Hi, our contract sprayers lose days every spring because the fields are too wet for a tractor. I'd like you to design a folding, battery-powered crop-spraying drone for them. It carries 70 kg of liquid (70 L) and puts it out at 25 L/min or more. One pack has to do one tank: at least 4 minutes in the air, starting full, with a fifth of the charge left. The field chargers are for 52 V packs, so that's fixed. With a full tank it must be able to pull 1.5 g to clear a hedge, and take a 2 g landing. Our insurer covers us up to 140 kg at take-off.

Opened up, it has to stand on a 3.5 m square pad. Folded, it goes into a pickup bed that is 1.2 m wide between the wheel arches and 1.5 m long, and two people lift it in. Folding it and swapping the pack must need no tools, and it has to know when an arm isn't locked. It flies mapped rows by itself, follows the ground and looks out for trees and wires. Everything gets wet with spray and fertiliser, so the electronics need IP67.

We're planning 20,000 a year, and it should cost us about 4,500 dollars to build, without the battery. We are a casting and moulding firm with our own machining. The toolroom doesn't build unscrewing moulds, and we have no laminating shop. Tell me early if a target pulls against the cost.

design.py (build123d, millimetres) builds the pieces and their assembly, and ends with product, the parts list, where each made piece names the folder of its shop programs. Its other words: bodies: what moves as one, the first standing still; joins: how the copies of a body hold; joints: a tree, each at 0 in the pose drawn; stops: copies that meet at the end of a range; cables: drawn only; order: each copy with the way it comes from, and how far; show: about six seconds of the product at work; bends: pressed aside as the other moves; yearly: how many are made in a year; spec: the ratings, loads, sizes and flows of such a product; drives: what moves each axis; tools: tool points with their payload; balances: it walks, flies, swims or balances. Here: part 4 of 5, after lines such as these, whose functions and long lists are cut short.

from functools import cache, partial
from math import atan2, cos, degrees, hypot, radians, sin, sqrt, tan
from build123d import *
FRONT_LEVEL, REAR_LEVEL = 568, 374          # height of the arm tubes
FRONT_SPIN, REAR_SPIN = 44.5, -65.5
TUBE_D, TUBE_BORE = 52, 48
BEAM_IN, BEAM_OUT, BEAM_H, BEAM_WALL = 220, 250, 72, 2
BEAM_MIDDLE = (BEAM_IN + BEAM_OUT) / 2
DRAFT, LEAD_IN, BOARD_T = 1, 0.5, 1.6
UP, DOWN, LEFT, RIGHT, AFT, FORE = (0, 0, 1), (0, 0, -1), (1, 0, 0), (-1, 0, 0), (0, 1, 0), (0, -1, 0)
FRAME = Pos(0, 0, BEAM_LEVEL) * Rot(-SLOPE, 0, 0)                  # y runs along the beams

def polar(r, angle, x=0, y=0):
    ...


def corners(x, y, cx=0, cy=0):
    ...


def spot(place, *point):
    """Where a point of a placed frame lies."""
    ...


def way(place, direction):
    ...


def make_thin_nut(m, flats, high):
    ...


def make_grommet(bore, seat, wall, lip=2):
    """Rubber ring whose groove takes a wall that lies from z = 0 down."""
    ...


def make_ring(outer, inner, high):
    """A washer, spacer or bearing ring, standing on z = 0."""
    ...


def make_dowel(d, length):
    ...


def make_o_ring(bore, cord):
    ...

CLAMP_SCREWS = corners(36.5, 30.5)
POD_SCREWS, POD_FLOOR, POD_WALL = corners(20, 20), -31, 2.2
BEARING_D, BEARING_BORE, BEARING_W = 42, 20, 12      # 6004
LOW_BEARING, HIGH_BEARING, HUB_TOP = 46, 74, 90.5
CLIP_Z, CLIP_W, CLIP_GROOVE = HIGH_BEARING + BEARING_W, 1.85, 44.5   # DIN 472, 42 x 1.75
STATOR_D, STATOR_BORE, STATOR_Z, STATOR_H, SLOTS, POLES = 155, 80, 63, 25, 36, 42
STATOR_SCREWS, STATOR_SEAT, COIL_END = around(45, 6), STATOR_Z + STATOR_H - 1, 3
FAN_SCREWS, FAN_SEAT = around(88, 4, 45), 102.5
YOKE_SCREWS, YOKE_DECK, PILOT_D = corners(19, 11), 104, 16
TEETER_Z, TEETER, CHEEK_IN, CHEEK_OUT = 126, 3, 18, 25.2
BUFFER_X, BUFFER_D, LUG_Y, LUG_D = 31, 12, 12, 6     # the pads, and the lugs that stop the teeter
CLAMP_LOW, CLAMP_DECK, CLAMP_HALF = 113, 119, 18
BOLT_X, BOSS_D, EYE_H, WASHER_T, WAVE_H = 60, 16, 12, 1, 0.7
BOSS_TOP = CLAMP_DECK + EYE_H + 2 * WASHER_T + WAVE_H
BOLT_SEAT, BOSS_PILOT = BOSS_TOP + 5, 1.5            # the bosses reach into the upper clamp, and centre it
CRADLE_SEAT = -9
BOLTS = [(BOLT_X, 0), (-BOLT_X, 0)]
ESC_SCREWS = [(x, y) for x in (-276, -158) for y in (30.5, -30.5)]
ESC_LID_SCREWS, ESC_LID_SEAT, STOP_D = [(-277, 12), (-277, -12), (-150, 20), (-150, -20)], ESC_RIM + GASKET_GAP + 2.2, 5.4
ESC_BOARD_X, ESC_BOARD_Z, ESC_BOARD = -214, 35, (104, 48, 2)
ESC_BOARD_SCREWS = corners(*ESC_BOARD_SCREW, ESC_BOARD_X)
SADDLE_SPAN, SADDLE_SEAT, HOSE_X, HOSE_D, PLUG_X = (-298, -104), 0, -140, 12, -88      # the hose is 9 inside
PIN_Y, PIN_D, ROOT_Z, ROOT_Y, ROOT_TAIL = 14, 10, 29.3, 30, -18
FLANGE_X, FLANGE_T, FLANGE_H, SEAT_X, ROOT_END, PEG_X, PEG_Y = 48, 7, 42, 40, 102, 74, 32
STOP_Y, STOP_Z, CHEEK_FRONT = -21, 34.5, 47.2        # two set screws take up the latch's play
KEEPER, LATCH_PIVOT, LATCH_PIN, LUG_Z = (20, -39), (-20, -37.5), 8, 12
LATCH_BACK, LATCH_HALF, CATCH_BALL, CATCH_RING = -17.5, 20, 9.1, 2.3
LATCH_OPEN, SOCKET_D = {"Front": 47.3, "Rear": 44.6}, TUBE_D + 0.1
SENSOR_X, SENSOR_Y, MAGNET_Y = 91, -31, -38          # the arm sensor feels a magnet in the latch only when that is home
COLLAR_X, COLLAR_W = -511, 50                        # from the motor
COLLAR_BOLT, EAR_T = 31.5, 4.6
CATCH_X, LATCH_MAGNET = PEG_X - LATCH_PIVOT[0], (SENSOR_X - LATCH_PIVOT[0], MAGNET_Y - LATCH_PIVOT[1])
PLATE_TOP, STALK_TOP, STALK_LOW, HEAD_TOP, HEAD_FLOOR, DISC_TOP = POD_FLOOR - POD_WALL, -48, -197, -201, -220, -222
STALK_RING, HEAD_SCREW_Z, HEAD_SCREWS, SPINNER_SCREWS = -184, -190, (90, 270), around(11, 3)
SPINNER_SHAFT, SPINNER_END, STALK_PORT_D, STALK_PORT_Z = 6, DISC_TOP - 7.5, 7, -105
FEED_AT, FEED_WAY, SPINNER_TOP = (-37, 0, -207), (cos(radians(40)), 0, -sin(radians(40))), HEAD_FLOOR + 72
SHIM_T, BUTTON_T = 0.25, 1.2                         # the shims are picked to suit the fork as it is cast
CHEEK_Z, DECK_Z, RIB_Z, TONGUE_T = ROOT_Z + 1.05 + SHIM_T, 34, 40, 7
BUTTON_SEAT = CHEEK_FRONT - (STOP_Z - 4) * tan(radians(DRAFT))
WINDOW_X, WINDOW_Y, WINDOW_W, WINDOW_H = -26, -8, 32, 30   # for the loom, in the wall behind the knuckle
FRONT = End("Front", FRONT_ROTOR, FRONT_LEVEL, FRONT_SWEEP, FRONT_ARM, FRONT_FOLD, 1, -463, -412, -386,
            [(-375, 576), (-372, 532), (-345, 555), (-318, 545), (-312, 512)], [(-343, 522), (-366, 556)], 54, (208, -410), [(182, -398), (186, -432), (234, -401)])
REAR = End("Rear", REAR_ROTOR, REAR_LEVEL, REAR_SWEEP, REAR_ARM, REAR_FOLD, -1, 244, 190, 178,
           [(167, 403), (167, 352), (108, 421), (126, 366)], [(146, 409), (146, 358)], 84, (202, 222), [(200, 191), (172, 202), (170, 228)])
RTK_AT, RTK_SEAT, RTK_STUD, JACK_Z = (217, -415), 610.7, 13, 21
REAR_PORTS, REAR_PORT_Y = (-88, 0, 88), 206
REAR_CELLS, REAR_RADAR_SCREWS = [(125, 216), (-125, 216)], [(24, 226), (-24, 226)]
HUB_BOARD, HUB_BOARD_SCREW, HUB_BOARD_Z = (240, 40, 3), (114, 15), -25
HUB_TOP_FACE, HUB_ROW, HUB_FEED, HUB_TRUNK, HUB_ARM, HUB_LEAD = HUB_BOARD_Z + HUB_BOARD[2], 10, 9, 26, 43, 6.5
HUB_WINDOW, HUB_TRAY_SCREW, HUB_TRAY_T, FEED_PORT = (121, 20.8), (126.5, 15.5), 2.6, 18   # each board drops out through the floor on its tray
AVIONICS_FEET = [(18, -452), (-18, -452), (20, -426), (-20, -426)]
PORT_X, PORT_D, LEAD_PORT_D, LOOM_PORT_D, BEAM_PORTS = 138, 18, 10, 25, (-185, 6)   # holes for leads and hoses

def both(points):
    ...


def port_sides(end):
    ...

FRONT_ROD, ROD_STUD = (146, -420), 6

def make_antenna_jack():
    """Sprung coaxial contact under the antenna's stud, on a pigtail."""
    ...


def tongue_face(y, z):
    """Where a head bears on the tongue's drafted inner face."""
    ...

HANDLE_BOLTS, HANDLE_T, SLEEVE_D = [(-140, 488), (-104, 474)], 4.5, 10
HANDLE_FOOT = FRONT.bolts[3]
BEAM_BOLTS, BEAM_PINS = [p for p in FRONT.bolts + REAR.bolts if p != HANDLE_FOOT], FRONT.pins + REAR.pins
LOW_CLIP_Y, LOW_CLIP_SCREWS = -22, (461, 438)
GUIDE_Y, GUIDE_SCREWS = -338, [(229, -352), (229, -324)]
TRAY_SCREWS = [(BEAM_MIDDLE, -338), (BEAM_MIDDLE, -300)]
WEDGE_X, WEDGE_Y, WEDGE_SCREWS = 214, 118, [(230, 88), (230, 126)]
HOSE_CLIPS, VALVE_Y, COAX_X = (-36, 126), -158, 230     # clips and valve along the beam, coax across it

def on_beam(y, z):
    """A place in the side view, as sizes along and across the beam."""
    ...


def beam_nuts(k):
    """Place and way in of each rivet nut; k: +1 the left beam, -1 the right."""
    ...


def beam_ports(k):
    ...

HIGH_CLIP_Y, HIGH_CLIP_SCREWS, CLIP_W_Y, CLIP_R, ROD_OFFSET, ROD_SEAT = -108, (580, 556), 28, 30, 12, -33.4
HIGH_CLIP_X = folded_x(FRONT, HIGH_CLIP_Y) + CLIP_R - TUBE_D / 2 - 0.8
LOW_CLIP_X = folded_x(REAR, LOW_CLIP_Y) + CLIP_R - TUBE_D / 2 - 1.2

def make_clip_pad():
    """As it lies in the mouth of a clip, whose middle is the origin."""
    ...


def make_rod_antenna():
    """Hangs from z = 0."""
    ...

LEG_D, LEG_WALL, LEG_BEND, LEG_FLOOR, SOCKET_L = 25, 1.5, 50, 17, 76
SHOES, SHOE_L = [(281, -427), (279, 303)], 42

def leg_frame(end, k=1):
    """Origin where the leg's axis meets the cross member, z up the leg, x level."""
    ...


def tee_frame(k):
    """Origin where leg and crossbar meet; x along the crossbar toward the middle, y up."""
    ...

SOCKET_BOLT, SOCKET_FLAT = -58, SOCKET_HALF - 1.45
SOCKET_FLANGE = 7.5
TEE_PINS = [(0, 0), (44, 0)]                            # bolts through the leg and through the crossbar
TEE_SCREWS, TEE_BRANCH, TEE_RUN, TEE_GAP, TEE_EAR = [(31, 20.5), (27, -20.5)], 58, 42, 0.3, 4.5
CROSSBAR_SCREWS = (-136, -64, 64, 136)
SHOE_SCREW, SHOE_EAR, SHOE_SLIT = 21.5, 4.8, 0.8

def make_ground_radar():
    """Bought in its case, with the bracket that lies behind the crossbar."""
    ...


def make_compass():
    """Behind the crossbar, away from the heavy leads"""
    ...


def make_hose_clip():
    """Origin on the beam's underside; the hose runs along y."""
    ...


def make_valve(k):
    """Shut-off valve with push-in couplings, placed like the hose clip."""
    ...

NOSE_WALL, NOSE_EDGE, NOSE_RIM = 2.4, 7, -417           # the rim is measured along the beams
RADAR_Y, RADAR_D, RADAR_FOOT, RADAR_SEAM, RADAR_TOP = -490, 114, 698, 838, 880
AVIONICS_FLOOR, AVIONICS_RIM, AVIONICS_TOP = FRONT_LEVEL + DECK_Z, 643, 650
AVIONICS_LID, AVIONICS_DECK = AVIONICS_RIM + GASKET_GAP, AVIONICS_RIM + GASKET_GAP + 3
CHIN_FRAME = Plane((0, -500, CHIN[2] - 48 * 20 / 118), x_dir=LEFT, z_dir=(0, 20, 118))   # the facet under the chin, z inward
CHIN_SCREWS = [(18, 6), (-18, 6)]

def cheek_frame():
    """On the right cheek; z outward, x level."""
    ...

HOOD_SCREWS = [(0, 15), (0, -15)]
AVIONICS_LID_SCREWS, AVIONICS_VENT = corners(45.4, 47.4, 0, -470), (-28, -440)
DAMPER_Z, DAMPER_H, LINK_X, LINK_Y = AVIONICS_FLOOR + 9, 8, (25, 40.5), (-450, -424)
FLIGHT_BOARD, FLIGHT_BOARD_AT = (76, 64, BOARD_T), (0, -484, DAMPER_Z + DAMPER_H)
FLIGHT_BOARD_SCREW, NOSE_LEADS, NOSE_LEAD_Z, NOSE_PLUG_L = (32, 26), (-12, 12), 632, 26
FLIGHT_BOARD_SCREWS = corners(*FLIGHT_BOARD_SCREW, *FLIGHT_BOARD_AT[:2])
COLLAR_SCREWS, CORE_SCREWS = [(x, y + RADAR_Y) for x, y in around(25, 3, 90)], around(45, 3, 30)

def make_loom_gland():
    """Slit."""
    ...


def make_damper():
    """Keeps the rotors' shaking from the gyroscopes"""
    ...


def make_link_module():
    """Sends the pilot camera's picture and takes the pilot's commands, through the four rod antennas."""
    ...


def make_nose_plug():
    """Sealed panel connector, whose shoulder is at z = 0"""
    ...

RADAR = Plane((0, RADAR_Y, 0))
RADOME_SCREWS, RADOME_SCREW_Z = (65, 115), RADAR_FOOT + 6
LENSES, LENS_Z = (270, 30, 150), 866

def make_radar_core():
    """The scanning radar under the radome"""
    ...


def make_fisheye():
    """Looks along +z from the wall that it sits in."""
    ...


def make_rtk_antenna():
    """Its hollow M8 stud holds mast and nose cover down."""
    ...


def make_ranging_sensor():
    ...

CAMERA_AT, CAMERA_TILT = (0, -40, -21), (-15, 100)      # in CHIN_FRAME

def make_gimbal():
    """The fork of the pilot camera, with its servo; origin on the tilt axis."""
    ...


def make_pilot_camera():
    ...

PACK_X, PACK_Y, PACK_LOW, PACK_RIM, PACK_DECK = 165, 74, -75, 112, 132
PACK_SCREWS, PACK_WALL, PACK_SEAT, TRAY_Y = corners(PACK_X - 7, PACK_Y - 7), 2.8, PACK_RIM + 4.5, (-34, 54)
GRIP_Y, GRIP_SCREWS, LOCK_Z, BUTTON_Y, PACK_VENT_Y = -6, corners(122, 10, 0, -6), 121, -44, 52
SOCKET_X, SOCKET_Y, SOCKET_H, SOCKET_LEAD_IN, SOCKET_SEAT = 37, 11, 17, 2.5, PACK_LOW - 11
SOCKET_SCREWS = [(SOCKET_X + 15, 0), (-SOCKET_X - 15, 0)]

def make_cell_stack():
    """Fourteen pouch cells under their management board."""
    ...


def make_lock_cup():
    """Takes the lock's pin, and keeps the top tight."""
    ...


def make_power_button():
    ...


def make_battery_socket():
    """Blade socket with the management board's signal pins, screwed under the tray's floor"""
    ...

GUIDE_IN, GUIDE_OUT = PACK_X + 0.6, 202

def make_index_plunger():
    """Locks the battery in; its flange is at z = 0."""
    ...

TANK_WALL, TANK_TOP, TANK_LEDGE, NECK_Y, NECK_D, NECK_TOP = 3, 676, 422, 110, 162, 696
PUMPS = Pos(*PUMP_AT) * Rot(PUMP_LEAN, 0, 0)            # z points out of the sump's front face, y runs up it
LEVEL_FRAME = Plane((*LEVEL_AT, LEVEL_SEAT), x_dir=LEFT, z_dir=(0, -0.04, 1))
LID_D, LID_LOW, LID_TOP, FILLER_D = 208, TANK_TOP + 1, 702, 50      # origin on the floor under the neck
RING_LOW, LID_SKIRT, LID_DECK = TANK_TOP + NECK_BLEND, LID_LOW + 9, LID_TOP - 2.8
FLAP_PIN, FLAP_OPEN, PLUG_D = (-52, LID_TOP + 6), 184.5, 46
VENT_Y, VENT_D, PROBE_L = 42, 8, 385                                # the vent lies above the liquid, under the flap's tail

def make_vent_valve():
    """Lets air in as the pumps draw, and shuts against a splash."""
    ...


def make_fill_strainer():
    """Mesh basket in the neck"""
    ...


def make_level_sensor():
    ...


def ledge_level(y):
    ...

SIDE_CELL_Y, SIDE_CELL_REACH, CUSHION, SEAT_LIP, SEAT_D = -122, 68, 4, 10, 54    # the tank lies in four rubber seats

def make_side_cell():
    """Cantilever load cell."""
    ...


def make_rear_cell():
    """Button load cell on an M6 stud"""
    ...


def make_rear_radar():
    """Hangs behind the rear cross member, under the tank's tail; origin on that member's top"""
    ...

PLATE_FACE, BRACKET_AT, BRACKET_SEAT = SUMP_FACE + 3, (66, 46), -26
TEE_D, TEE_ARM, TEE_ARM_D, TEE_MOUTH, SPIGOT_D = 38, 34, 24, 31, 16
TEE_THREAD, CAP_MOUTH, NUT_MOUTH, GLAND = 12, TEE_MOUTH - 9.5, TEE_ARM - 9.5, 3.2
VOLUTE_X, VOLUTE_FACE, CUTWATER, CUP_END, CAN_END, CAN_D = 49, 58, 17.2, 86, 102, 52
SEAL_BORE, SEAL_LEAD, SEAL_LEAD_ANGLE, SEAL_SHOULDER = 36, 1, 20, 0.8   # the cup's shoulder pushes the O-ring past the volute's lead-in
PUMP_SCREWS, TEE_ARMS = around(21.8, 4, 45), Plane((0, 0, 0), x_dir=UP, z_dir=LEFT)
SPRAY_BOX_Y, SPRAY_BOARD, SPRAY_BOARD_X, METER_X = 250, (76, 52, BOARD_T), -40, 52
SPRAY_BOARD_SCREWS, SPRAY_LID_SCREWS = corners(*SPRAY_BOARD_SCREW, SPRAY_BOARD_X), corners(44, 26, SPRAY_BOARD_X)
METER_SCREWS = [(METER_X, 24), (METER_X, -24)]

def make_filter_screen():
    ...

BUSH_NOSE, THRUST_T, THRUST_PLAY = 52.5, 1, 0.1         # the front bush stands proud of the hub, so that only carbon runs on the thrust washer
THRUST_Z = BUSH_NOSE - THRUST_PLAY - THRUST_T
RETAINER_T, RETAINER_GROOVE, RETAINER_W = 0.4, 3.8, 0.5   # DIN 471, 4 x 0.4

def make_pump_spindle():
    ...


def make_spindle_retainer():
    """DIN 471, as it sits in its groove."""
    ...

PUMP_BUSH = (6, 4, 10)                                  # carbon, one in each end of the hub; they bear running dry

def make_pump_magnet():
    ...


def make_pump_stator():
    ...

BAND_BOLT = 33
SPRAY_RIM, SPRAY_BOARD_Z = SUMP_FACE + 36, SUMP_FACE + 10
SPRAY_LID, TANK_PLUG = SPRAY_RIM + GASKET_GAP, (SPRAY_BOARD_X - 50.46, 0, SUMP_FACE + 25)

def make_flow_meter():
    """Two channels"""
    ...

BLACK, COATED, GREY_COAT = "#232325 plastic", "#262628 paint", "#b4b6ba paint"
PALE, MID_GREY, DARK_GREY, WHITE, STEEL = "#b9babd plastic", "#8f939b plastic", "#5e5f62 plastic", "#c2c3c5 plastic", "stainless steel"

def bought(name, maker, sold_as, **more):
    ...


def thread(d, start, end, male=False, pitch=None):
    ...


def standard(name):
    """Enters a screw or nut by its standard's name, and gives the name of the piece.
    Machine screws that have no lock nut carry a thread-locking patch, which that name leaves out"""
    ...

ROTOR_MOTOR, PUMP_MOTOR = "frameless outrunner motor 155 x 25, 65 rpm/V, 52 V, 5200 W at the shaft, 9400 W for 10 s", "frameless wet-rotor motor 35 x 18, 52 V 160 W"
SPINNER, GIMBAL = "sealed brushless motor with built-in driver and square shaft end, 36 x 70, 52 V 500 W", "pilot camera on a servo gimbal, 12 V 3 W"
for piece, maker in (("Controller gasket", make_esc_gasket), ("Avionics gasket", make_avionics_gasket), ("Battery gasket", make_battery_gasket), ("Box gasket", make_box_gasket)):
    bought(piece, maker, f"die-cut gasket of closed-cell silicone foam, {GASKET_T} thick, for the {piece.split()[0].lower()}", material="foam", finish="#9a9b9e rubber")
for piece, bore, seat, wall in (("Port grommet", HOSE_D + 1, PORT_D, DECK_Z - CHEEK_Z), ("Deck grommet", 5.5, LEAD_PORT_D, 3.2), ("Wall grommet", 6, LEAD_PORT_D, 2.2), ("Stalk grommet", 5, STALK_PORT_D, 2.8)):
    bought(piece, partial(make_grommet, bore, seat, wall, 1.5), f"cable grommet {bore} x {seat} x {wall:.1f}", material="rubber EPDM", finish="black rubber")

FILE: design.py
bought("Loom grommet", make_loom_gland, "seven-way cable grommet 25", material="rubber EPDM", finish="black rubber")
bought("Board damper", make_damper, "rubber buffer mount 8 x 8 M3, stud and tapped hole", material="silicone", finish="grey rubber",
       threads=[thread(3, (0, 0, 0), (0, 0, -5), True), thread(3, (0, 0, DAMPER_H), (0, 0, DAMPER_H - 5.5))])
bought("Link module", make_link_module, "video and control link module, 2.4 and 5.8 GHz, four antenna sockets, 12 V 8 W", material="aluminium", finish="aluminium", grams=36)
bought("Nose plug", make_nose_plug, "M8 panel connector with plug and pigtail, 8 poles, 30 V 1.5 A", material="PA6", finish=BLACK, grams=9)
bought("Clip pad", make_clip_pad, "self-adhesive rubber strip 8 x 20 x 5", material="rubber EPDM", finish="black rubber")
bought("Rod antenna", make_rod_antenna, "rod antenna 2.4 and 5.8 GHz with M5 stud", material="TPU", finish=BLACK, grams=10, threads=[thread(5, (0, 0, 0), (0, 0, ROD_STUD), True)])
bought("Ground radar", make_ground_radar, "radar altimeter with bracket, 12 V 3 W", material="PC", finish="#38383a plastic", grams=180,
       threads=[thread(4, (x, LEG_D / 2, 0), (x, 19, 0)) for x in (64, -64)])
bought("Compass", make_compass, "potted three-axis compass on the CAN bus, 12 V 0.2 W", material="PC", finish=BLACK, grams=8, threads=[thread(4, (0, LEG_D / 2, 0), (0, 19, 0))])
bought("Hose clip", make_hose_clip, "hose clip 13, screw-on", material="PA6", finish=BLACK)
for k, side in ((1, "Left"), (-1, "Right")):
    bought(f"{side} valve", partial(make_valve, k), f"solenoid shut-off valve with push-in couplings 12, {side.lower()} hand, 52 V 4 W, FKM", material="PP", finish=BLACK, grams=110)
bought("Radar core", make_radar_core, "scanning radar module, 52 V 18 W", material="aluminium", finish="aluminium", grams=520)
bought("Fisheye camera", make_fisheye, "fisheye camera module 11, 5 V 1 W", material="glass", finish="#101012 plastic", grams=8)
bought("RTK antenna", make_rtk_antenna, "dual-band RTK helix antenna 35 with a coaxial contact in its M8 stud", material="PC", finish=MID_GREY, grams=45, threads=[thread(8, (0, 0, RTK_SEAT + 4), (0, 0, RTK_SEAT - RTK_STUD), True)])
bought("Antenna jack", make_antenna_jack, "blind-mate coaxial jack M8 with pigtail", material="brass", finish="brass", grams=6, threads=[thread(8, (0, 0, 0), (0, 0, 8.7), True)])
bought("Ranging sensor", make_ranging_sensor, "lidar module 61 x 55, 12 V 6 W", material="aluminium", finish="#55565a paint", grams=260)
bought("Camera gimbal", make_gimbal, GIMBAL, material="PC", finish=MID_GREY, grams=30)
bought("Pilot camera", make_pilot_camera, GIMBAL, material="PC", finish="#101012 plastic", grams=18)
bought("Rear radar", make_rear_radar, "phased-array radar with foot, 12 V 8 W", material="PC", finish="#38383a plastic", grams=320)
bought("Cell stack", make_cell_stack, "lithium pouch battery 14S 52 V 41 Ah, 12 C and 22 C for 30 s, with cooling plates, fuse, protection board on CAN, thermistors, solid-state switch and blade plug", material="lithium cells",
       finish="aluminium", grams=12600)

bought("Power button", make_power_button, "sealed push switch 12, 24 V 1 A", material=STEEL, finish="#303032 plastic", grams=8, threads=[thread(12, (0, 0, 0), (0, 0, -10), True, 0.75)])
bought("Button nut", partial(make_thin_nut, 12, 18, 6), "ISO4035 M12x0.75", finish=STEEL)
bought("Battery socket", make_battery_socket, "floating blade power socket 60 V 500 A, 900 A for 30 s, with four signal pins", material="PBT", finish=BLACK, grams=230)
bought("Lock cup", make_lock_cup, "closed locating bush 5.6 x 8 x 6", material=STEEL, finish=STEEL)
bought("Battery lock", make_index_plunger, "long-nosed index plunger M10, pin 5, travel 5, with rest position", material=STEEL, finish="blackened steel", grams=25, threads=[thread(10, (0, 0, 0), (0, 0, -18), True)])
bought("Side load cell", make_side_cell, "cantilever load cell 100 kg with amplifier, 12 V", material="aluminium", finish="#303032 paint", grams=190,
       threads=[thread(6, (0, y, z), (-14, y, z)) for y in (0, 36) for z in (0, -14)])
bought("Rear load cell", make_rear_cell, "button load cell 100 kg with amplifier, 12 V, M6 stud", material="aluminium", finish="aluminium", grams=45, threads=[thread(6, (0, 0, 0), (0, 0, -9), True)])
bought("Fill strainer", make_fill_strainer, "mesh filler basket 161", material="PP", finish="grey plastic", grams=45)
bought("Lid seal", partial(make_ring, 169, 158, 4), "flat gasket 169 x 158 x 4", material="rubber FKM", finish="black rubber")
bought("Flap seal", partial(make_grommet, PLUG_D - 1, FILLER_D, LID_TOP - LID_DECK, 1.2), "sealing grommet 45 x 50 x 2.8", material="rubber FKM", finish="black rubber")
bought("Flap pin", partial(make_dowel, 3, 26), "grooved pin 3 x 26, ISO 8740", material=STEEL, finish=STEEL)
bought("Level sensor", make_level_sensor, "liquid level probe 385, 12 V", material="PP", finish=BLACK, grams=65)
bought("Vent valve", make_vent_valve, "snap-in tank vent valve 8, 40 L/min of air at 10 mbar", material="rubber FKM", finish="black rubber")
bought("Probe grommet", partial(make_grommet, 18, 24, TANK_WALL), "sealing grommet 18 x 24 x 3", material="rubber FKM", finish="black rubber")
bought("Filter screen", make_filter_screen, "filter screen 26 x 45, 50 mesh", material="stainless steel 316", finish=STEEL, grams=8)
bought("Filter seal", partial(make_ring, 37.6, 31.6, 1.7), "flat gasket 37.6 x 31.6 x 1.7", material="rubber FKM", finish="black rubber")
bought("Inlet seal", partial(make_o_ring, 15, 2.5), "O-ring 15 x 2.5", material="rubber FKM", finish="black rubber")
bought("Volute seal", partial(make_o_ring, 33, 1.5), "O-ring 33 x 1.5", material="rubber FKM", finish="black rubber")
bought("Pump spindle", make_pump_spindle, "ground pin 4 x 42 with circlip groove, stainless, hardened 58 HRC", material="stainless steel", finish=STEEL)
bought("Pump bush", partial(make_ring, PUMP_BUSH[0] + 0.06, PUMP_BUSH[1] + 0.05, PUMP_BUSH[2]), "carbon-graphite bush 4 x 6 x 10", material="graphite", finish="black plastic", grams=0.3)
bought("Thrust washer", partial(make_ring, 9, 4.2, THRUST_T), "lapped silicon carbide thrust washer 4.2 x 9 x 1", material="ceramic SiC", finish="black plastic")
bought("Spindle retainer", make_spindle_retainer, "external circlip DIN 471 4 x 0.4, stainless", material=STEEL, finish=STEEL, flexible=True)
bought("Pump stator", make_pump_stator, PUMP_MOTOR, material="electrical steel", finish="copper", grams=85)
bought("Pump magnet", make_pump_magnet, PUMP_MOTOR, material="NdFeB", finish="grey plastic", grams=28)
bought("Flow meter", make_flow_meter, "two-channel electromagnetic flow meter with push-in couplings 12, 12 V 2 W, 40 L/min", material="PP", finish=BLACK, grams=140)


# ---------------------------------------------------------------- assembly, in its order
PLACES, BODIES, JOINS, ORDER, JOINTS, STOPS, BENDS, DRIVES, CABLES = {}, {"frame": []}, [], [], [], [], [], [], []


class Bench:
    """A frame of reference on one body. What is put on it is entered in the order of assembly."""

    def __init__(self, place=Location(), body="frame", steps=ORDER):
        self.place, self.body, self.steps = place, body, steps

    def on(self, place=Location(), body=None):
        return Bench(self.place * (place.location if isinstance(place, Plane) else place), body or self.body, self.steps)

    def aside(self, name):
        """A group that is built by itself."""
        self.steps.append({"group": name, "steps": []})
        return Bench(self.place, self.body, self.steps[-1]["steps"])

    def step(self, copies, come, travel, **more):
        self.steps.append({"put": copies, **({"from": way(self.place, come), "travel": travel} if self.steps else {}), **more})

    def copy(self, piece, place=Location()):
        PLACES.setdefault(piece, []).append(self.place * (place.location if isinstance(place, Plane) else place))
        BODIES.setdefault(self.body, []).append(f"{piece}-{len(PLACES[piece])}")
        return BODIES[self.body][-1]

    def put(self, piece, place=Location(), come=UP, travel=80, join=None, **more):
        """join: (how, the copies that it is joined to)"""
        copy = self.copy(piece, place)
        self.step([copy], come, travel, **more)
        JOINS.extend([copy, other, join[0]] for other in (join[1:] if join else ()))
        return copy

    def fasten(self, size, points, z=None, out=UP):
        """Screws or nuts at those points, their heads toward out."""
        copies = [self.copy(standard(size), Plane(p if z is None else (*p, z), z_dir=out)) for p in points]
        self.step(copies, out, 4 + (float(size.split("x")[1]) if "x" in size else 10))
        return copies

    def hinge(self, name, parent, at, axis, **more):
        JOINTS.append({"name": name, "type": "hinge", "on": parent.body, "moves": self.body, "at": spot(self.place, *at), "axis": way(self.place, axis), **more})

    def point(self, *at):
        return self.body, spot(self.place, *at)


def drive(joint, fixed, moving, rated, peak, speed):
    DRIVES.append({"joint": joint, "by": [fixed, moving], "rated": rated, "peak": peak, "speed": speed, "brake": False})


def stop(joint, *ends):
    STOPS.extend({"joint": joint, "at": at, "between": between} for at, *between in ends)


def fit_landing_gear(craft):
    tees = {k: craft.on(tee_frame(k)) for k in (1, -1)}
    bar_bench = craft.on(Pos(0, *tuple(tee_frame(1).origin)[1:]))
    for k, side in ((1, "Left"), (-1, "Right")):
        skid = craft.aside(f"{side} leg")
        leg = skid.put(f"{side} leg")
        for x, y in SHOES:
            shoe = skid.on(Pos(k * x, y, LEG_FLOOR) * Rot(0, 0, 90 - 90 * k))
            sleeve = shoe.copy("Shoe")
            shoe.steps.append({"put": [sleeve], "along": leg})
            JOINS.append([sleeve, leg, "clamp"])
            shoe.fasten("ISO7380 M4x16", [(SHOE_EAR, 0, SHOE_SCREW)], out=LEFT)
            shoe.fasten("ISO10511 M4", [(-SHOE_EAR, 0, SHOE_SCREW)], out=RIGHT)
    craft.steps.append({"put": ["@Left leg"]})
    tees[1].put("Tee shell A")
    bar_bench.put("Crossbar", come=FORE)
    tees[-1].put("Tee shell A")
    craft.step(["@Right leg"], tuple(-tee_frame(-1).z_dir), 60)
    for k, side in ((1, "Left"), (-1, "Right")):
        tee, out = tees[k], (0, 0, -k)
        tee.put("Tee shell B", come=DOWN)
        tee.fasten("ISO4762 M4x16", TEE_SCREWS, -k * TEE_EAR, out)
        tee.fasten("ISO10511 M4", TEE_SCREWS, k * TEE_EAR, (0, 0, k))
        tee.fasten("ISO7380 M4x40", TEE_PINS, -k * 16.5, out)
        tee.fasten("ISO10511 M4", TEE_PINS, k * 16.5, (0, 0, k))
        for end in (FRONT, REAR):
            socket = craft.on(leg_frame(end, k))
            socket.put(f"{side} {end.name.lower()} socket")
            socket.fasten("ISO4762 M5x45", [(-SOCKET_FLAT, 0, SOCKET_BOLT)], out=RIGHT)
            socket.fasten("ISO10511 M5", [(SOCKET_FLAT, 0, SOCKET_BOLT)], out=LEFT)
    bar_bench.step([bar_bench.copy("Crossbar sleeve", Plane((x, 0.05 - LEG_D / 2, 0), z_dir=AFT)) for x in CROSSBAR_SCREWS], FORE, 30)
    bar_bench.put("Ground radar", come=AFT)
    bar_bench.put("Compass", Pos(CROSSBAR_SCREWS[-1], 0, 0), AFT, 20)
    bar_bench.fasten("ISO7380 M4x30", [(x, -LEG_D / 2, 0) for x in CROSSBAR_SCREWS], out=FORE)
    bar_bench.fasten("ISO10511 M4", [(CROSSBAR_SCREWS[0], LEG_D / 2, 0)], out=AFT)


CLIPS = {}


def fit_clip(bench, piece, x, end, k):
    clip = bench.put(piece, come=LEFT)
    CLIPS[end, k] = clip, [bench.put("Clip pad", Pos(x, 0, end.level) * Rot(angle, 0, 0), AFT, 30, ("glue", clip)) for angle in (0, 180)]


def arm_seat(end, k):
    """Where the open arm's origin lies, with x along the arm."""
    return Pos(k * end.root[0], end.root[1], end.level) * Rot(0, 0, end.sweep if k > 0 else 180 - end.sweep)


BUTTONS = {}


def build_half(craft, end, s):
    """One half of a cross member, with what is pressed and screwed into it."""
    name = f"{end.name} {'upper' if s > 0 else 'lower'} member"
    bench = craft.aside(name)
    half = bench.put(name, Pos(0, 0, end.level))
    for k in (1, -1):
        BUTTONS[end, k, s] = bench.on(arm_seat(end, k)).put("Rest button", Plane((BUTTON_SEAT, end.way * k * STOP_Y, s * STOP_Z), z_dir=LEFT), LEFT, 10, ("press", half))
        if end is FRONT and s > 0:
            bench.put("Antenna jack", Pos(k * RTK_AT[0], RTK_AT[1], end.level + JACK_Z), DOWN, 30)
    craft.step([f"@{name}"], UP, 120)
    return half


def fit_frame(craft):
    members, beams = {}, craft.on(FRAME)
    for end in (FRONT, REAR):
        bench = craft.on(Pos(0, 0, end.level))
        lower = build_half(craft, end, -1)
        bench.fasten("ISO4762 M6x20", both(end.leg_bolts), -DECK_Z - SOCKET_FLANGE, DOWN)
        for k in port_sides(end):
            bench.put("Port grommet", Plane((k * PORT_X, end.middle, -DECK_Z), z_dir=DOWN), DOWN, 15)
        for k in (1, -1):
            bench.put("Member dowel", Pos(k * end.dowel[0], end.dowel[1], -6), travel=15, join=("press", lower))
            craft.on(arm_seat(end, k)).put("Window liner", Pos(WINDOW_X, end.way * k * WINDOW_Y, 0), travel=35)
        members[end] = lower, build_half(craft, end, 1)
        bench.fasten("ISO4762 M5x20", both(end.screws), 7)
        if end is FRONT:
            for x, y in both([FRONT_ROD]):
                bench.put("Rod antenna", Pos(x, y, -DECK_Z), DOWN, 20)
    for k, side in ((1, "Left"), (-1, "Right")):
        out, turned = (k, 0, 0), Rot(0, 0, 90 - 90 * k)
        fitted = beams.aside(f"{side} beam")
        beam = fitted.put(f"{side} beam")
        for y, z in BEAM_BOLTS:
            nut = fitted.copy("Clinch nut M8", Plane((k * (BEAM_IN + BEAM_WALL), *on_beam(y, z)), z_dir=out))
            fitted.steps.append({"put": [nut], "path": [way(FRAME, (k * 12, 0, 0)), way(FRAME, (0, 120 if y > 0 else -120, 0))]})
            JOINS.append([nut, beam, "crimp"])
        for at, along in beam_nuts(k):
            fitted.put("Rivet nut M5", Plane(at, z_dir=along), -Vector(along), 20, ("crimp", beam))
        for at, along in beam_ports(k):
            fitted.put("Wall grommet", Plane(at, z_dir=-Vector(along)), -Vector(along), 15)
        craft.step([f"@{side} beam"], out, 80)
        for end in (FRONT, REAR):
            for y, z in end.pins:
                craft.put("Spring pin", Plane((k * (BEAM_IN - TONGUE_T), y, z), z_dir=out), (-k, 0, 0), 20, ("press", members[end][z > end.level], beam))
        craft.fasten("ISO4762 M8x16", [(k * tongue_face(y, z), y, z) for y, z in BEAM_BOLTS], out=(-k, 0, 0))
        beams.put("Battery guide", Pos(0, GUIDE_Y, 0) * turned, (-k, 0, 0.3))
        beams.fasten("ISO7380 M5x12", [(k * x, y) for x, y in GUIDE_SCREWS], BEAM_H / 2 + 3.65)
        craft.step([craft.copy("Crush sleeve", Plane((k * (BEAM_IN + BEAM_WALL), *p), z_dir=out)) for p in HANDLE_BOLTS + [HANDLE_FOOT]], out, 35)
        craft.put(f"{side} handle", come=out)
        craft.fasten("ISO7380 M6x45", [(k * (BEAM_OUT + HANDLE_T), *HANDLE_FOOT)], out=out)
        craft.put("Side load cell", Pos(k * BEAM_IN, HANDLE_BOLTS[k < 0][0], HANDLE_BOLTS[0][1]) * turned, (-k, 0, 0))
        craft.fasten("ISO7380 M6x45", [(k * (BEAM_OUT + HANDLE_T), *p) for p in HANDLE_BOLTS], out=out)
        high = craft.on(Pos(0, HIGH_CLIP_Y, 0) * turned)
        fit_clip(high, "High clip", HIGH_CLIP_X, FRONT, k)
        craft.fasten("TAPPING 4.8x16", [(k * (BEAM_OUT + HANDLE_T + 4), HIGH_CLIP_Y, z) for z in HIGH_CLIP_SCREWS], out=out)
        low = craft.on(Pos(0, LOW_CLIP_Y, 0) * turned)
        fit_clip(low, "Low clip", LOW_CLIP_X, REAR, k)
        low.fasten("ISO7380 M5x12", [(BEAM_OUT + 4, 0, z) for z in LOW_CLIP_SCREWS], out=LEFT)
        low.put("Rod antenna", Pos(LOW_CLIP_X - ROD_OFFSET, 0, REAR_LEVEL + ROD_SEAT), DOWN, 20)
        beams.put("Tank wedge", Pos(k * WEDGE_X, WEDGE_Y, BEAM_H / 2))
        beams.fasten("ISO7380 M5x12", [(k * x, y) for x, y in WEDGE_SCREWS], BEAM_H / 2 + 3)
        for piece, y in [(f"{side} valve", VALVE_Y)] + [("Hose clip", y) for y in HOSE_CLIPS]:
            beams.put(piece, Pos(k * BEAM_MIDDLE, y, -BEAM_H / 2) * (turned if piece == "Hose clip" else Location()), DOWN, 30)
            beams.fasten("ISO7380 M5x10", [(k * BEAM_MIDDLE, y)], -BEAM_H / 2 - 2, DOWN)
    bay = beams.on(Pos(0, GUIDE_Y, 0))
    bay.put("Battery tray", come=DOWN, travel=50)
    beams.fasten("ISO7380 M5x12", both(TRAY_SCREWS), -BEAM_H / 2 - 3.5, DOWN)
    bay.put("Battery socket", come=DOWN, travel=40)
    bay.fasten("TAPPING 4.2x13", SOCKET_SCREWS, SOCKET_SEAT - 4, DOWN)
    deck = craft.on(Pos(0, 0, REAR_LEVEL + DECK_Z))
    for x in REAR_PORTS:
        deck.put("Deck grommet" if x else "Port grommet", Pos(x, REAR_PORT_Y, 0), travel=15)
    for x, y in REAR_CELLS:
        deck.put("Rear load cell", Pos(x, y, 0), travel=20)
    deck.put("Rear radar", Pos(0, REAR_RADAR_SCREWS[0][1], 0))
    deck.fasten("ISO4762 M4x12", REAR_RADAR_SCREWS, 4)
    return members


def fit_boards(craft):
    """They go in once all leads hang in their windows. Each lead arches over its board, so that it is plugged with the tray 40 mm down."""
    for end in (FRONT, REAR):
        bench = craft.on(Pos(0, end.middle, end.level))
        tray = bench.aside(f"{end.name} board")
        tray.put(f"{end.name} board tray")
        if end is FRONT:
            tray.put("Feed grommet", come=DOWN, travel=15)
        tray.put("Distribution board", Pos(0, 0, HUB_BOARD_Z))
        tray.fasten("TAPPING 2.9x9.5", corners(*HUB_BOARD_SCREW), HUB_TOP_FACE)
        bench.step([f"@{end.name} board"], DOWN, 30)
        bench.fasten("ISO7380 M4x10", corners(*HUB_TRAY_SCREW), -DECK_Z - HUB_TRAY_T, DOWN)


def build_controller(bench):
    case = bench.put("Controller case")
    bench.put("Thermal pad", join=("glue", case))
    bench.put("Inlet grommet", travel=30, join=("glue", case))
    bench.put("Controller board", Pos(ESC_BOARD_X, 0, ESC_BOARD_Z))
    bench.fasten("ISO4762 M3x6", ESC_BOARD_SCREWS, ESC_BOARD_Z + ESC_BOARD[2])
    bench.put("Phase grommet", join=("glue", case))
    bench.put("Controller gasket", travel=30)
    bench.put("Controller lid", travel=40)
    bench.fasten("ISO7380 M3x8", ESC_LID_SCREWS, ESC_LID_SEAT)
    return case


def build_motor(fixed, rotor, tag):
    """fixed and rotor share their origin."""
    base = fixed.put("Motor base")
    inner_rings = []
    for z in (LOW_BEARING, HIGH_BEARING):
        rings = [fixed.copy("Bearing outer ring", Pos(0, 0, z)), rotor.copy("Bearing inner ring", Pos(0, 0, z))]
        fixed.step(rings, UP, 60)
        JOINS.append([rings[0], base, "press"])
        inner_rings.append(rings[1])
        if z == LOW_BEARING:
            fixed.put("Outer spacer", Pos(0, 0, z + BEARING_W))
            rotor.put("Inner spacer", Pos(0, 0, z + BEARING_W))
    fixed.put("Circlip", Pos(0, 0, CLIP_Z), travel=20, join=("snap", base))
    stator = fixed.put("Stator")
    fixed.fasten("ISO4762 M4x30", STATOR_SCREWS, STATOR_SEAT)
    rotor.put("Motor shaft", join=("press", *inner_rings))
    rotor.put("Shaft washer", Pos(0, 0, LOW_BEARING - 2), DOWN)
    rotor.fasten("ISO4762 M8x16", [(0, 0)], LOW_BEARING - 2, DOWN)
    bell = rotor.aside(f"{tag} bell")
    ring_copy = bell.put("Rotor ring")
    magnets = bell.put("Magnet ring", come=DOWN, join=("glue", ring_copy))
    bell.put("Bell top", join=("glue", ring_copy))
    rotor.step([f"@{tag} bell"], UP, 80)
    rotor.put("Fan cover")
    rotor.fasten("ISO7380 M3x8", FAN_SCREWS, FAN_SEAT)
    yoke = rotor.put("Yoke")
    rotor.fasten("ISO4762 M5x12", YOKE_SCREWS, YOKE_DECK)
    buffers = [rotor.put("Teeter buffer", Pos(s * BUFFER_X, 0, YOKE_DECK - 1), join=("glue", yoke)) for s in (1, -1)]
    drive(f"{tag} rotor", stator, magnets, 20, 32, 18000)      # at 127 kg: 18.2 N m, 2,250 rpm and 4,300 W to hover; 29 N m at 2,850 rpm for 1.6 g
    return base, yoke, buffers


def build_atomizer(motor, tag):
    motor.put("Stalk plate", come=DOWN)
    motor.fasten("ISO4762 M3x12", POD_SCREWS, PLATE_TOP - 4, DOWN)
    motor.put("Stalk", come=DOWN)
    motor.put("Stalk washer", Pos(0, 0, STALK_TOP - 4.6), DOWN, 160)
    motor.fasten("ISO4762 M6x16", [(0, 0)], STALK_TOP - 4.6, DOWN)
    motor.put("Stalk grommet", Plane((-19, 0, STALK_PORT_Z), z_dir=RIGHT), RIGHT, 15)
    head = motor.aside(f"{tag} atomizer")
    spinning = head.on(body=f"{tag} disc")
    shell = head.put("Atomizer head")
    halves = [head.copy("Atomizer motor"), spinning.copy("Atomizer shaft")]
    head.step(halves, UP, 60)
    head.fasten("ISO7380 M3x8", SPINNER_SCREWS, HEAD_FLOOR, DOWN)
    head.put("Feed pipe", Plane(FEED_AT, z_dir=FEED_WAY), -Vector(FEED_WAY), 30, ("glue", shell))
    spinning.put("Spray disc", come=DOWN, travel=30)
    spinning.fasten("ISO4762 M3x8", [(0, 0)], SPINNER_END - 2.5, DOWN)
    head.put("Atomizer seal", Pos(0, 0, (STALK_LOW + HEAD_TOP) / 2), travel=30)
    motor.step([f"@{tag} atomizer"], DOWN, 40)
    for a in HEAD_SCREWS:
        motor.fasten("ISO7380 M3x8", [(*polar(26.92, a), HEAD_SCREW_Z)], out=(*polar(1, a), 0))
    motor.on(Plane(FEED_AT, z_dir=FEED_WAY)).put("Hose clamp", Pos(0, 0, -6.6), DOWN, 20)
    spinning.hinge(f"{tag} atomizer", motor, (0, 0, HEAD_FLOOR), UP)
    drive(f"{tag} atomizer", *halves, 0.4, 0.7, 72000)      # 0.39 N m flings 10 L/min at 12,000 rpm, or 16 L/min at 7,500


BLADE_FOLD = (-105, 112.9)
STOW, PROPELLERS, ARMS = {}, [], {}


def fit_arm(craft, end, k, members):
    tag, hand = f"{end.name.lower()} {'left' if k > 0 else 'right'}", end.way * k
    heading, spin = end.sweep if k > 0 else 180 - end.sweep, k * (FRONT_SPIN if end is FRONT else REAR_SPIN)
    seat = craft.on(arm_seat(end, k))
    arm = seat.on(body=f"{tag} arm").aside(f"{tag} arm")
    root, motor, pin = arm.on(Rot(90 - 90 * hand, 0, 0)), arm.on(Pos(end.arm, 0, 0)), (0, hand * PIN_Y)
    knuckle = root.put("Arm root")
    for s in (1, -1):
        arm.put("Hinge bush", Plane((*pin, s * ROOT_Z), z_dir=(0, 0, s)), (0, 0, s), 20, ("press", knuckle))
        arm.put("Hinge shim", Plane((*pin, s * (ROOT_Z + 1)), z_dir=(0, 0, s)), (0, 0, s), 10)
    root.put("Knuckle liner", come=RIGHT, travel=20, join=("glue", knuckle))
    keeper = root.put("Keeper pin", Pos(*KEEPER, -LATCH_HALF), travel=45, join=("glue", knuckle))
    set_screws = arm.fasten("ISO4026 M6x8", [(BUTTON_SEAT + BUTTON_T + 8, hand * STOP_Y, s * STOP_Z) for s in (-1, 1)], out=LEFT)
    tube = arm.put(f"{end.name} arm tube", come=LEFT, join=("glue", knuckle))
    root.put("Loom clamp", Pos(end.arm, 0, 0), LEFT, 420, ("press", tube))
    root.fasten("ISO7380 M5x8", [(PEG_X, PEG_Y, 0)], out=AFT)
    stud = root.put("Ball stud", Plane((PEG_X, -PEG_Y, 0), z_dir=FORE), FORE, 15)
    root.put("Arm sensor", Plane((SENSOR_X, SENSOR_Y, 0), z_dir=FORE), FORE, 15, ("glue", knuckle))
    collar = motor.on(Pos(COLLAR_X, 0, 0) * Rot(0, 0, 90 + 90 * hand))
    collar.put("Collar", come=(-hand, 0, 0), travel=620, join=("clamp", tube))
    collar.fasten("ISO7380 M3x16", [(0, COLLAR_BOLT)], EAR_T)
    collar.fasten("ISO10511 M3", [(0, COLLAR_BOLT)], -EAR_T, DOWN)
    motor.put("Lead tray", join=("glue", tube))
    case = build_controller(motor.aside(f"{tag} controller"))
    motor.step([f"@{tag} controller"], UP, 60)
    saddle = motor.put("Controller saddle", come=DOWN)
    motor.fasten("ISO4762 M4x16", ESC_SCREWS, SADDLE_SEAT, DOWN)
    built = motor.aside(f"{tag} motor")
    rotor = built.on(Rot(0, 0, spin - heading), f"{tag} rotor")
    base, yoke, buffers = build_motor(built, rotor, tag)
    motor.step([f"@{tag} motor"], UP, 60)
    cradle = motor.put("Cradle", come=DOWN)
    motor.fasten("ISO4762 M4x16", CLAMP_SCREWS, CRADLE_SEAT, DOWN)
    JOINS.extend([half, tube, "clamp"] for half in (case, saddle, base, cradle))
    motor.put("Pod", come=DOWN, travel=110)
    if end is FRONT:
        motor.fasten("ISO7380 M3x8", POD_SCREWS, PLATE_TOP, DOWN)
    else:
        build_atomizer(motor, tag)
        motor.put("Atomizer plug", Pos(PLUG_X, 0, -TUBE_D / 2), DOWN, 20, ("glue", tube))
    seat.step([f"@{tag} arm"], LEFT, 130)
    seat.put("Hinge pin", Pos(*pin, RIB_Z), travel=100)
    seat.fasten("ISO10511 M8", [pin], -RIB_Z, DOWN)

    pivot = (LATCH_PIVOT[0], hand * LATCH_PIVOT[1])
    lever = seat.on(Pos(*pivot, 0) * Rot(90 - 90 * hand, 0, 0), f"{tag} latch")
    fitted = lever.aside(f"{tag} latch")
    latch = fitted.put("Latch")
    catch = fitted.put("Catch ring", Plane((CATCH_X, CATCH_RING, 0), z_dir=FORE), AFT, 10, ("glue", latch))
    fitted.put("Arm magnet", Plane((*LATCH_MAGNET, 0), z_dir=FORE), AFT, 10, ("glue", latch))
    lever.step([f"@{tag} latch"], FORE, 30)
    seat.put("Latch pin", Pos(*pivot, LATCH_HALF), travel=60)
    seat.fasten("ISO10511 M6", [pivot], -LATCH_HALF, DOWN)
    lever.hinge(f"{tag} latch", seat, (0, 0, 0), DOWN, range=[0, LATCH_OPEN[end.name]], holds_by=[catch, stud])

    # To stow, the blades are turned back along the arm and a little outward: the rear ones clear the beam, the front ones the carrying grips.
    park = (heading + 90 + 14 * hand - spin + 90) % 180 - 90
    inward = 1 if sin(radians(spin + park - heading)) > 0 else -1
    STOW[tag] = {f"{tag} rotor": park, f"{tag} blade 1": 90 * inward * hand, f"{tag} blade 2": -90 * inward * hand, f"{tag} latch": LATCH_OPEN[end.name]}
    root.hinge(f"{tag} fold", seat, (0, PIN_Y, 0), UP, range=[0, end.fold], after=STOW[tag], holds_by=[latch, keeper])      # folded, it is held by the clip's pads
    clip, pads = CLIPS[end, k]
    BENDS.extend([strip, tube] for strip in pads)
    stop(f"{tag} fold", (0, set_screws[0], BUTTONS[end, k, -1]), (end.fold, tube, clip))
    stop(f"{tag} latch", (0, latch, keeper), (LATCH_OPEN[end.name], latch, members[end][1]))
    rotor.hinge(f"{tag} rotor", arm, (0, 0, STATOR_Z), UP)
    PROPELLERS.append((Bench(rotor.place, rotor.body), tag, hand, yoke, buffers))
    ARMS[end, k] = seat, arm, motor, hand


def fit_propeller(rotor, tag, hand, yoke, buffers):
    """Diagonal rotors turn alike, so the rear blades take the hand of the opposite front ones"""
    hub = rotor.on(body=f"{tag} hub").aside(f"{tag} propeller")
    lower = hub.put("Lower clamp")
    for n, angle in ((1, 0), (2, 180)):
        eye = hub.on(Rot(0, 0, angle) * Pos(BOLT_X, 0, 0))
        eye.put("Blade washer", Pos(0, 0, CLAMP_DECK), travel=30)
        swinging = eye.on(body=f"{tag} blade {n}")
        blade = swinging.put("Blade ccw" if hand > 0 else "Blade cw", Pos(0, 0, TEETER_Z), travel=40)
        washer = eye.put("Blade washer", Pos(0, 0, BOSS_TOP - WAVE_H - WASHER_T), travel=30)
        eye.put("Blade spring", Pos(0, 0, BOSS_TOP - WAVE_H), travel=30)
        swinging.hinge(f"{tag} blade {n}", hub, (0, 0, TEETER_Z), (0, 0, hand), range=list(BLADE_FOLD), holds_by=[washer, blade])
        stop(f"{tag} blade {n}", *((at, blade, yoke) for at in BLADE_FOLD))
    upper = hub.put("Upper clamp")
    for s in (1, -1):
        hub.put("Teeter bush", Plane((0, s * CLAMP_HALF, TEETER_Z), z_dir=(0, s, 0)), (0, s, 0), 25, ("press", upper))
    hub.fasten("ISO4762 M8x20", BOLTS, BOLT_SEAT)
    rotor.step([f"@{tag} propeller"], UP, 60)
    rotor.put("Teeter pin", Plane((0, -25, TEETER_Z), x_dir=LEFT, z_dir=FORE), FORE, 70)
    rotor.fasten("ISO10511 M8", [(0, 25, TEETER_Z)], out=AFT)
    hub.hinge(f"{tag} teeter", rotor, (0, 0, TEETER_Z), AFT, range=[-TEETER, TEETER], holds_by=[buffers[0], lower])
    stop(f"{tag} teeter", *((at, lower, yoke) for at in (-TEETER, TEETER)))
    BENDS.extend([buffer, lower] for buffer in buffers)

def fit_avionics(craft):
    case = craft.put("Avionics case")
    craft.fasten("ISO4762 M4x10", AVIONICS_FEET, AVIONICS_FLOOR + 2.5)
    craft.put("Loom grommet", Pos(0, FRONT.middle, AVIONICS_FLOOR + 2.5), travel=50)
    craft.put("Link module", join=("glue", case))           # by heat-conducting tape
    for x, y in FLIGHT_BOARD_SCREWS:
        craft.put("Board damper", Pos(x, y, DAMPER_Z), travel=50)
    craft.put("Flight board", Pos(*FLIGHT_BOARD_AT))
    craft.fasten("ISO4762 M3x6", FLIGHT_BOARD_SCREWS, FLIGHT_BOARD_AT[2] + BOARD_T)
    for x in NOSE_LEADS:
        craft.put("Nose plug", Plane((x, -521.9, NOSE_LEAD_Z), z_dir=FORE), FORE, 15, ("glue", case))
    craft.put("Avionics gasket", travel=20)
    lid = craft.put("Avionics lid")
    craft.fasten("ISO7380 M3x10", AVIONICS_LID_SCREWS, AVIONICS_DECK)
    craft.put("Deck grommet", Pos(0, RADAR_Y, AVIONICS_DECK), travel=15)
    craft.put("Vent membrane", Pos(*AVIONICS_VENT, AVIONICS_DECK), travel=10, join=("glue", lid))


def fit_nose(craft):
    """The leads of the sensor and the camera are long enough to be plugged before the cover slides home."""
    nose = craft.aside("nose")
    nose.put("Nose cover")
    cheek, chin = nose.on(cheek_frame()), nose.on(CHIN_FRAME)
    hood = cheek.put("Sensor hood")
    cheek.fasten("TAPPING 3.5x13", HOOD_SCREWS, -NOSE_WALL, DOWN)
    cheek.put("Ranging sensor", join=("glue", hood))
    pod = chin.aside("chin")
    shell = pod.put("Chin pod")
    fork = pod.on(Pos(*CAMERA_AT))
    eye = fork.on(body="camera")
    halves = [fork.copy("Camera gimbal"), eye.copy("Pilot camera")]
    fork.step(halves, DOWN, 40)
    JOINS.append([halves[0], shell, "glue"])
    chin.step(["@chin"], DOWN, 40)
    chin.fasten("TAPPING 3.5x13", CHIN_SCREWS, NOSE_WALL)
    eye.hinge("camera tilt", craft, (0, 0, 0), LEFT, range=list(CAMERA_TILT))
    drive("camera tilt", *halves, 0.05, 0.15, 60)
    craft.step(["@nose"], FORE, 220)
    for x, y in both([RTK_AT]):
        craft.put("Antenna mast", Pos(x, y, 0))
        craft.put("RTK antenna", Pos(x, y, 0))
    craft.put("Radar collar")
    craft.fasten("ISO4762 M4x10", COLLAR_SCREWS, AVIONICS_TOP + 3)
    radar = craft.on(RADAR)
    radar.put("Radar core")
    radar.fasten("TAPPING 3.5x13", CORE_SCREWS, RADAR_FOOT + 3)
    dome = radar.aside("radome")
    cap = dome.put("Radar cap")
    for a in LENSES:
        out = (*polar(1, a), 0)
        dome.put("Fisheye camera", Plane((*polar(56.35, a), LENS_Z), z_dir=out), out, 25, ("glue", cap))
    dome.put("Radome", come=DOWN, travel=20, join=("weld", cap))
    radar.step(["@radome"], UP, 160)
    for a in RADOME_SCREWS:
        radar.fasten("TAPPING 2.9x9.5", [(*polar(57.38, a), RADOME_SCREW_Z)], out=(*polar(1, a), 0))


def build_pump(pumps, k):
    tag, axis = "left pump" if k > 0 else "right pump", Plane((0, 0, 0), x_dir=(0, 0, -k), z_dir=(k, 0, 0))
    arm = pumps.on(axis)
    pump = arm.aside(tag)
    spinning = pump.on(body=tag)
    can = pump.put("Pump can")
    stator = pump.put("Pump stator", come=DOWN, join=("glue", can))
    cup = pump.put("Pump cup", come=DOWN)
    spindle = pump.put("Pump spindle", come=DOWN, join=("overmould", cup))
    wheel = spinning.aside(f"{tag} impeller")
    impeller = wheel.put("Impeller")
    for z, come in ((BUSH_NOSE, DOWN), (CUP_END - 2.3 - PUMP_BUSH[2], UP)):
        wheel.put("Pump bush", Pos(0, 0, z), come, 25, ("press", impeller))
    magnet = wheel.put("Pump magnet", join=("press", impeller))
    pump.step([f"@{tag} impeller"], DOWN, 60)
    pump.put("Thrust washer", Pos(0, 0, THRUST_Z), DOWN, 15)
    pump.put("Spindle retainer", Pos(0, 0, THRUST_Z - RETAINER_T), DOWN, 15, ("snap", spindle))
    pump.put("Volute seal", Pos(0, 0, VOLUTE_FACE - SEAL_SHOULDER - 0.85), DOWN, 30)
    pump.put("Volute", come=DOWN)
    pump.fasten("TAPPING 2.9x19", PUMP_SCREWS, VOLUTE_X, DOWN)
    pump.put("Union nut", come=DOWN, travel=30)
    pump.put("Inlet seal", Pos(0, 0, TEE_ARM - GLAND / 2), DOWN, 20)
    arm.step([f"@{tag}"], UP, 30)
    pumps.put("Pump bracket", Pos(k * BRACKET_AT[0], 0, 0), (k, 0, 0), 60, ("clamp", can))
    pumps.fasten("ISO7380 M3x16", [(k * BRACKET_AT[0], -BAND_BOLT)], EAR_T)
    pumps.fasten("ISO10511 M3", [(k * BRACKET_AT[0], -BAND_BOLT)], -EAR_T, DOWN)
    pumps.fasten("TAPPING 4.2x16", [(k * BRACKET_AT[0], BRACKET_AT[1])], BRACKET_SEAT + 3.8)
    pumps.put("Hose clamp", Plane((k * VOLUTE_X, 26.1, 0), z_dir=AFT), AFT, 20)
    spinning.hinge(tag, pumps, (0, 0, 70), UP)
    drive(tag, stator, magnet, 0.1, 0.2, 72000)


def fit_tank(craft):
    cells = {"Side": both([(BEAM_IN - SIDE_CELL_REACH, SIDE_CELL_Y)]), "Rear": REAR_CELLS}
    seats = [craft.put(f"{'Rear' if name == 'Rear' else 'Left' if x > 0 else 'Right'} seat", Pos(x, y, ledge_level(y) - CUSHION), travel=20, join=("glue", f"{name} load cell-{n}"))
             for name, points in cells.items() for n, (x, y) in enumerate(points, 1)]
    bench = craft.aside("tank")
    tank, pumps = bench.put("Tank"), bench.on(PUMPS)
    plate = pumps.put("Pump plate", join=("weld", tank))
    pumps.put("Filter tee", join=("weld", plate))
    pumps.put("Filter screen")
    pumps.put("Filter seal", Pos(0, 0, TEE_MOUTH), travel=20)
    pumps.put("Filter cap", travel=30)
    for k in (1, -1):
        build_pump(pumps, k)
    box = pumps.on(Pos(0, SPRAY_BOX_Y, 0))
    box.put("Spray box", join=("weld", tank))
    for s in (1, -1):
        box.put("Box grommet", Pos(SPRAY_BOARD_X, s * 30.85, 0))
    box.put("Spray board", Pos(SPRAY_BOARD_X, 0, SPRAY_BOARD_Z))
    box.fasten("TAPPING 2.9x9.5", SPRAY_BOARD_SCREWS, SPRAY_BOARD_Z + BOARD_T)
    box.put("Tank plug", Plane(TANK_PLUG, z_dir=LEFT), RIGHT, 20)
    box.put("Plug nut", Plane(Vector(TANK_PLUG) + (3.2, 0, 0), z_dir=LEFT), LEFT, 8)
    box.put("Box gasket", travel=20)
    box.put("Spray box lid")
    box.fasten("TAPPING 2.9x9.5", SPRAY_LID_SCREWS, SPRAY_LID + 2.4)
    box.put("Flow meter")
    box.fasten("TAPPING 2.9x9.5", METER_SCREWS, SPRAY_BOARD_Z + 2.5)
    probe = bench.on(LEVEL_FRAME)
    seal = probe.put("Probe grommet", travel=20)
    probe.put("Level sensor", travel=PROBE_L + 20, join=("press", seal))
    neck = bench.on(Pos(0, NECK_Y, 0))
    neck.put("Neck ring", travel=30, join=("weld", tank))
    neck.put("Fill strainer", travel=130)
    neck.put("Lid seal", Pos(0, 0, NECK_TOP), travel=20)
    lid = neck.put("Tank lid", travel=40)
    neck.put("Vent valve", Pos(0, VENT_Y, LID_TOP), travel=15)
    swinging = neck.on(body="flap")
    rim = neck.put("Flap seal", Pos(0, 0, LID_TOP), travel=10)
    flap = swinging.put("Filler flap", travel=30)
    neck.put("Flap pin", Plane((-13, *FLAP_PIN), z_dir=LEFT), RIGHT, 40, ("press", lid))
    swinging.hinge("filler flap", craft, (0, *FLAP_PIN), LEFT, range=[0, FLAP_OPEN], holds_by=[rim, flap])
    stop("filler flap", (0, flap, lid), (FLAP_OPEN, flap, lid))
    craft.step(["@tank"], UP, 650)
    JOINS.extend([tank, seat, "rests"] for seat in seats)


def fit_battery(craft):
    bay = craft.on(FRAME * Pos(0, GUIDE_Y, 0))
    pack = bay.aside("battery")
    case = pack.put("Battery case")
    pack.put("Cell stack", travel=220, join=("glue", case))
    top = pack.aside("battery top")
    lid = top.put("Battery top")
    top.put("Vent membrane", Plane((0, PACK_VENT_Y, PACK_DECK - 2.6), z_dir=DOWN), DOWN, 30, ("glue", lid))
    for k in (1, -1):
        top.put("Lock cup", Plane((k * (PACK_X - 0.2), 0, LOCK_Z), z_dir=(k, 0, 0)), (k, 0, 0), 15, ("glue", lid))
    top.put("Power button", Pos(0, BUTTON_Y, PACK_DECK + 18), travel=20)
    top.put("Button nut", Plane((0, BUTTON_Y, PACK_DECK + 15.4), z_dir=DOWN), DOWN, 45)
    top.put("Battery grip")
    top.fasten("TAPPING 4.2x13", GRIP_SCREWS, PACK_DECK - 2.6, DOWN)
    pack.put("Battery gasket", travel=30)
    pack.step(["@battery top"], UP, 40)
    pack.fasten("ISO4762 M4x12", PACK_SCREWS, PACK_SEAT)
    bay.step(["@battery"], UP, 330)
    for k in (1, -1):
        bay.put("Battery lock", Plane((k * GUIDE_OUT, 0, LOCK_Z), z_dir=(k, 0, 0)), (k, 0, 0), 50)


CRAFT = Bench()
fit_landing_gear(CRAFT)
MEMBERS = fit_frame(CRAFT)
for end in (FRONT, REAR):
    for k in (1, -1):
        fit_arm(CRAFT, end, k, MEMBERS)
fit_avionics(CRAFT)
fit_boards(CRAFT)
fit_nose(CRAFT)
fit_tank(CRAFT)
fit_battery(CRAFT)
for propeller in PROPELLERS:
    fit_propeller(*propeller)


# ---------------------------------------------------------------- cables and hoses
# Rails: 52 V from the fused battery (its solid-state switch, worked by the power button, cuts all drives) to the front distribution board, and through the right beam
#   to the rear one: 405 A to hover and spray at 127 kg, 440 A when the pack is down to 48 V, 790 A for seconds. Each board makes its own 12 V and 3.3 V.
#   One CAN bus joins all boards and the battery's management board, and the flight board commands it.
# Rotor motors, 95 A each from the rail and 125 A in the phases (190 A and 220 A for seconds): the bridge on the arm's controller board, which limits current and
#   heat; two 10 mm2 silicone leads feed it; three phase leads; the angle is taken from the back EMF. The same board reads its arm's sensor.
# Atomizers, 10 A each: built-in drivers, on the 15 A outlets of the rear distribution board, through the arm and its M12 plug.
# Pumps, 3 A each (16 L/min at 1.7 bar): two sensorless bridges on the spray board, fed from an outlet of the front board through the tank's one plug.
# Valves, 52 V 0.08 A: fused low-side switches on the front distribution board. Flow meter and level probe: inputs of the spray board.
# Load cells, ground radar with the compass, and rear radar: inputs of the nearer distribution board.
# Flight board, on the front board's other outlet: the RTK antennas, and fused rails for the scanning radar (with the fisheye cameras), the ranging sensor and
#   the link module, which serves the camera gimbal and the rod antennas.
RED, DARK, SLEEVE, HOSE = "red rubber", "black rubber", "#4a4a4d rubber", "#c9cacb plastic"
HUB_SOCKETS = {"arm": (58, -1), "outlet": (60, 13.5), "bus": (58, -12), "cell": (92, 13), "valve": (102, 0)}   # each at +x and at -x
HUB_RADAR = (76, 13)
TRUNK_X, TRUNK_Z, TRUNK_PITCH = -239, -14.5, 11      # plus lies on minus all along the beam, so that their fields cancel at the compass
FLIGHT_SUPPLY, FLIGHT_RADAR, FLIGHT_LIDAR, FLIGHT_LINK, FLIGHT_COAX = (0, 24.5), (0, -6), (-12, -22), (30, -8), {1: (24, 23), -1: (-12, 23)}
SPRAY_SOCKET_Y, SPRAY_SUPPLY_X = 19, -27
COAX_RUN = [(-ROD_OFFSET, 4, ROD_SEAT - 4), (-ROD_OFFSET - 2, 17, ROD_SEAT - 4), (-30, 15.5, -14), (-34, 15.2, 4)]   # from the antenna's foot up the low clip's edge


def lay(d, finish, *corners):
    """A cable through corners (body, place), each rounded to three and a half diameters where the run allows."""
    points = [Vector(p) for _, p in corners]
    runs = [b - a for a, b in zip(points, points[1:])]
    wants = [0, *(3.5 * d * tan(radians(a.get_angle(b)) / 2) for a, b in zip(runs, runs[1:])), 0]
    room = [min(1, 0.98 * run.length / max(a + b, 0.01)) for run, a, b in zip(runs, wants, wants[1:])]
    stations = [(corners[0][0], points[0], runs[0])]
    for i in range(1, len(runs)):
        reach = wants[i] * min(room[i - 1], room[i])
        stations += [(corners[i][0], points[i] + run.normalized() * side * reach, run) for side, run in ((-1, runs[i - 1]), (1, runs[i]))]
    stations.append((corners[-1][0], points[-1], runs[-1]))
    kept = [s for s, after in zip(stations, stations[1:]) if s is stations[0] or (after[1] - s[1]).length > 3] + stations[-1:]
    CABLES.append({"d": d, "finish": finish, "through": [[body, [round(v, 1) for v in at], [round(v, 3) for v in run.normalized()]] for body, at, run in kept]})


def path(bench, *points):
    return [bench.point(*p) for p in points]


def hub(end):
    """Origin on the top face of that end's distribution board."""
    return CRAFT.on(Pos(0, end.middle, end.level + HUB_TOP_FACE))


def from_socket(end, k, name, high):
    x, y = HUB_SOCKETS[name]
    return path(hub(end), (k * x, y, 4), (k * x, y, high))
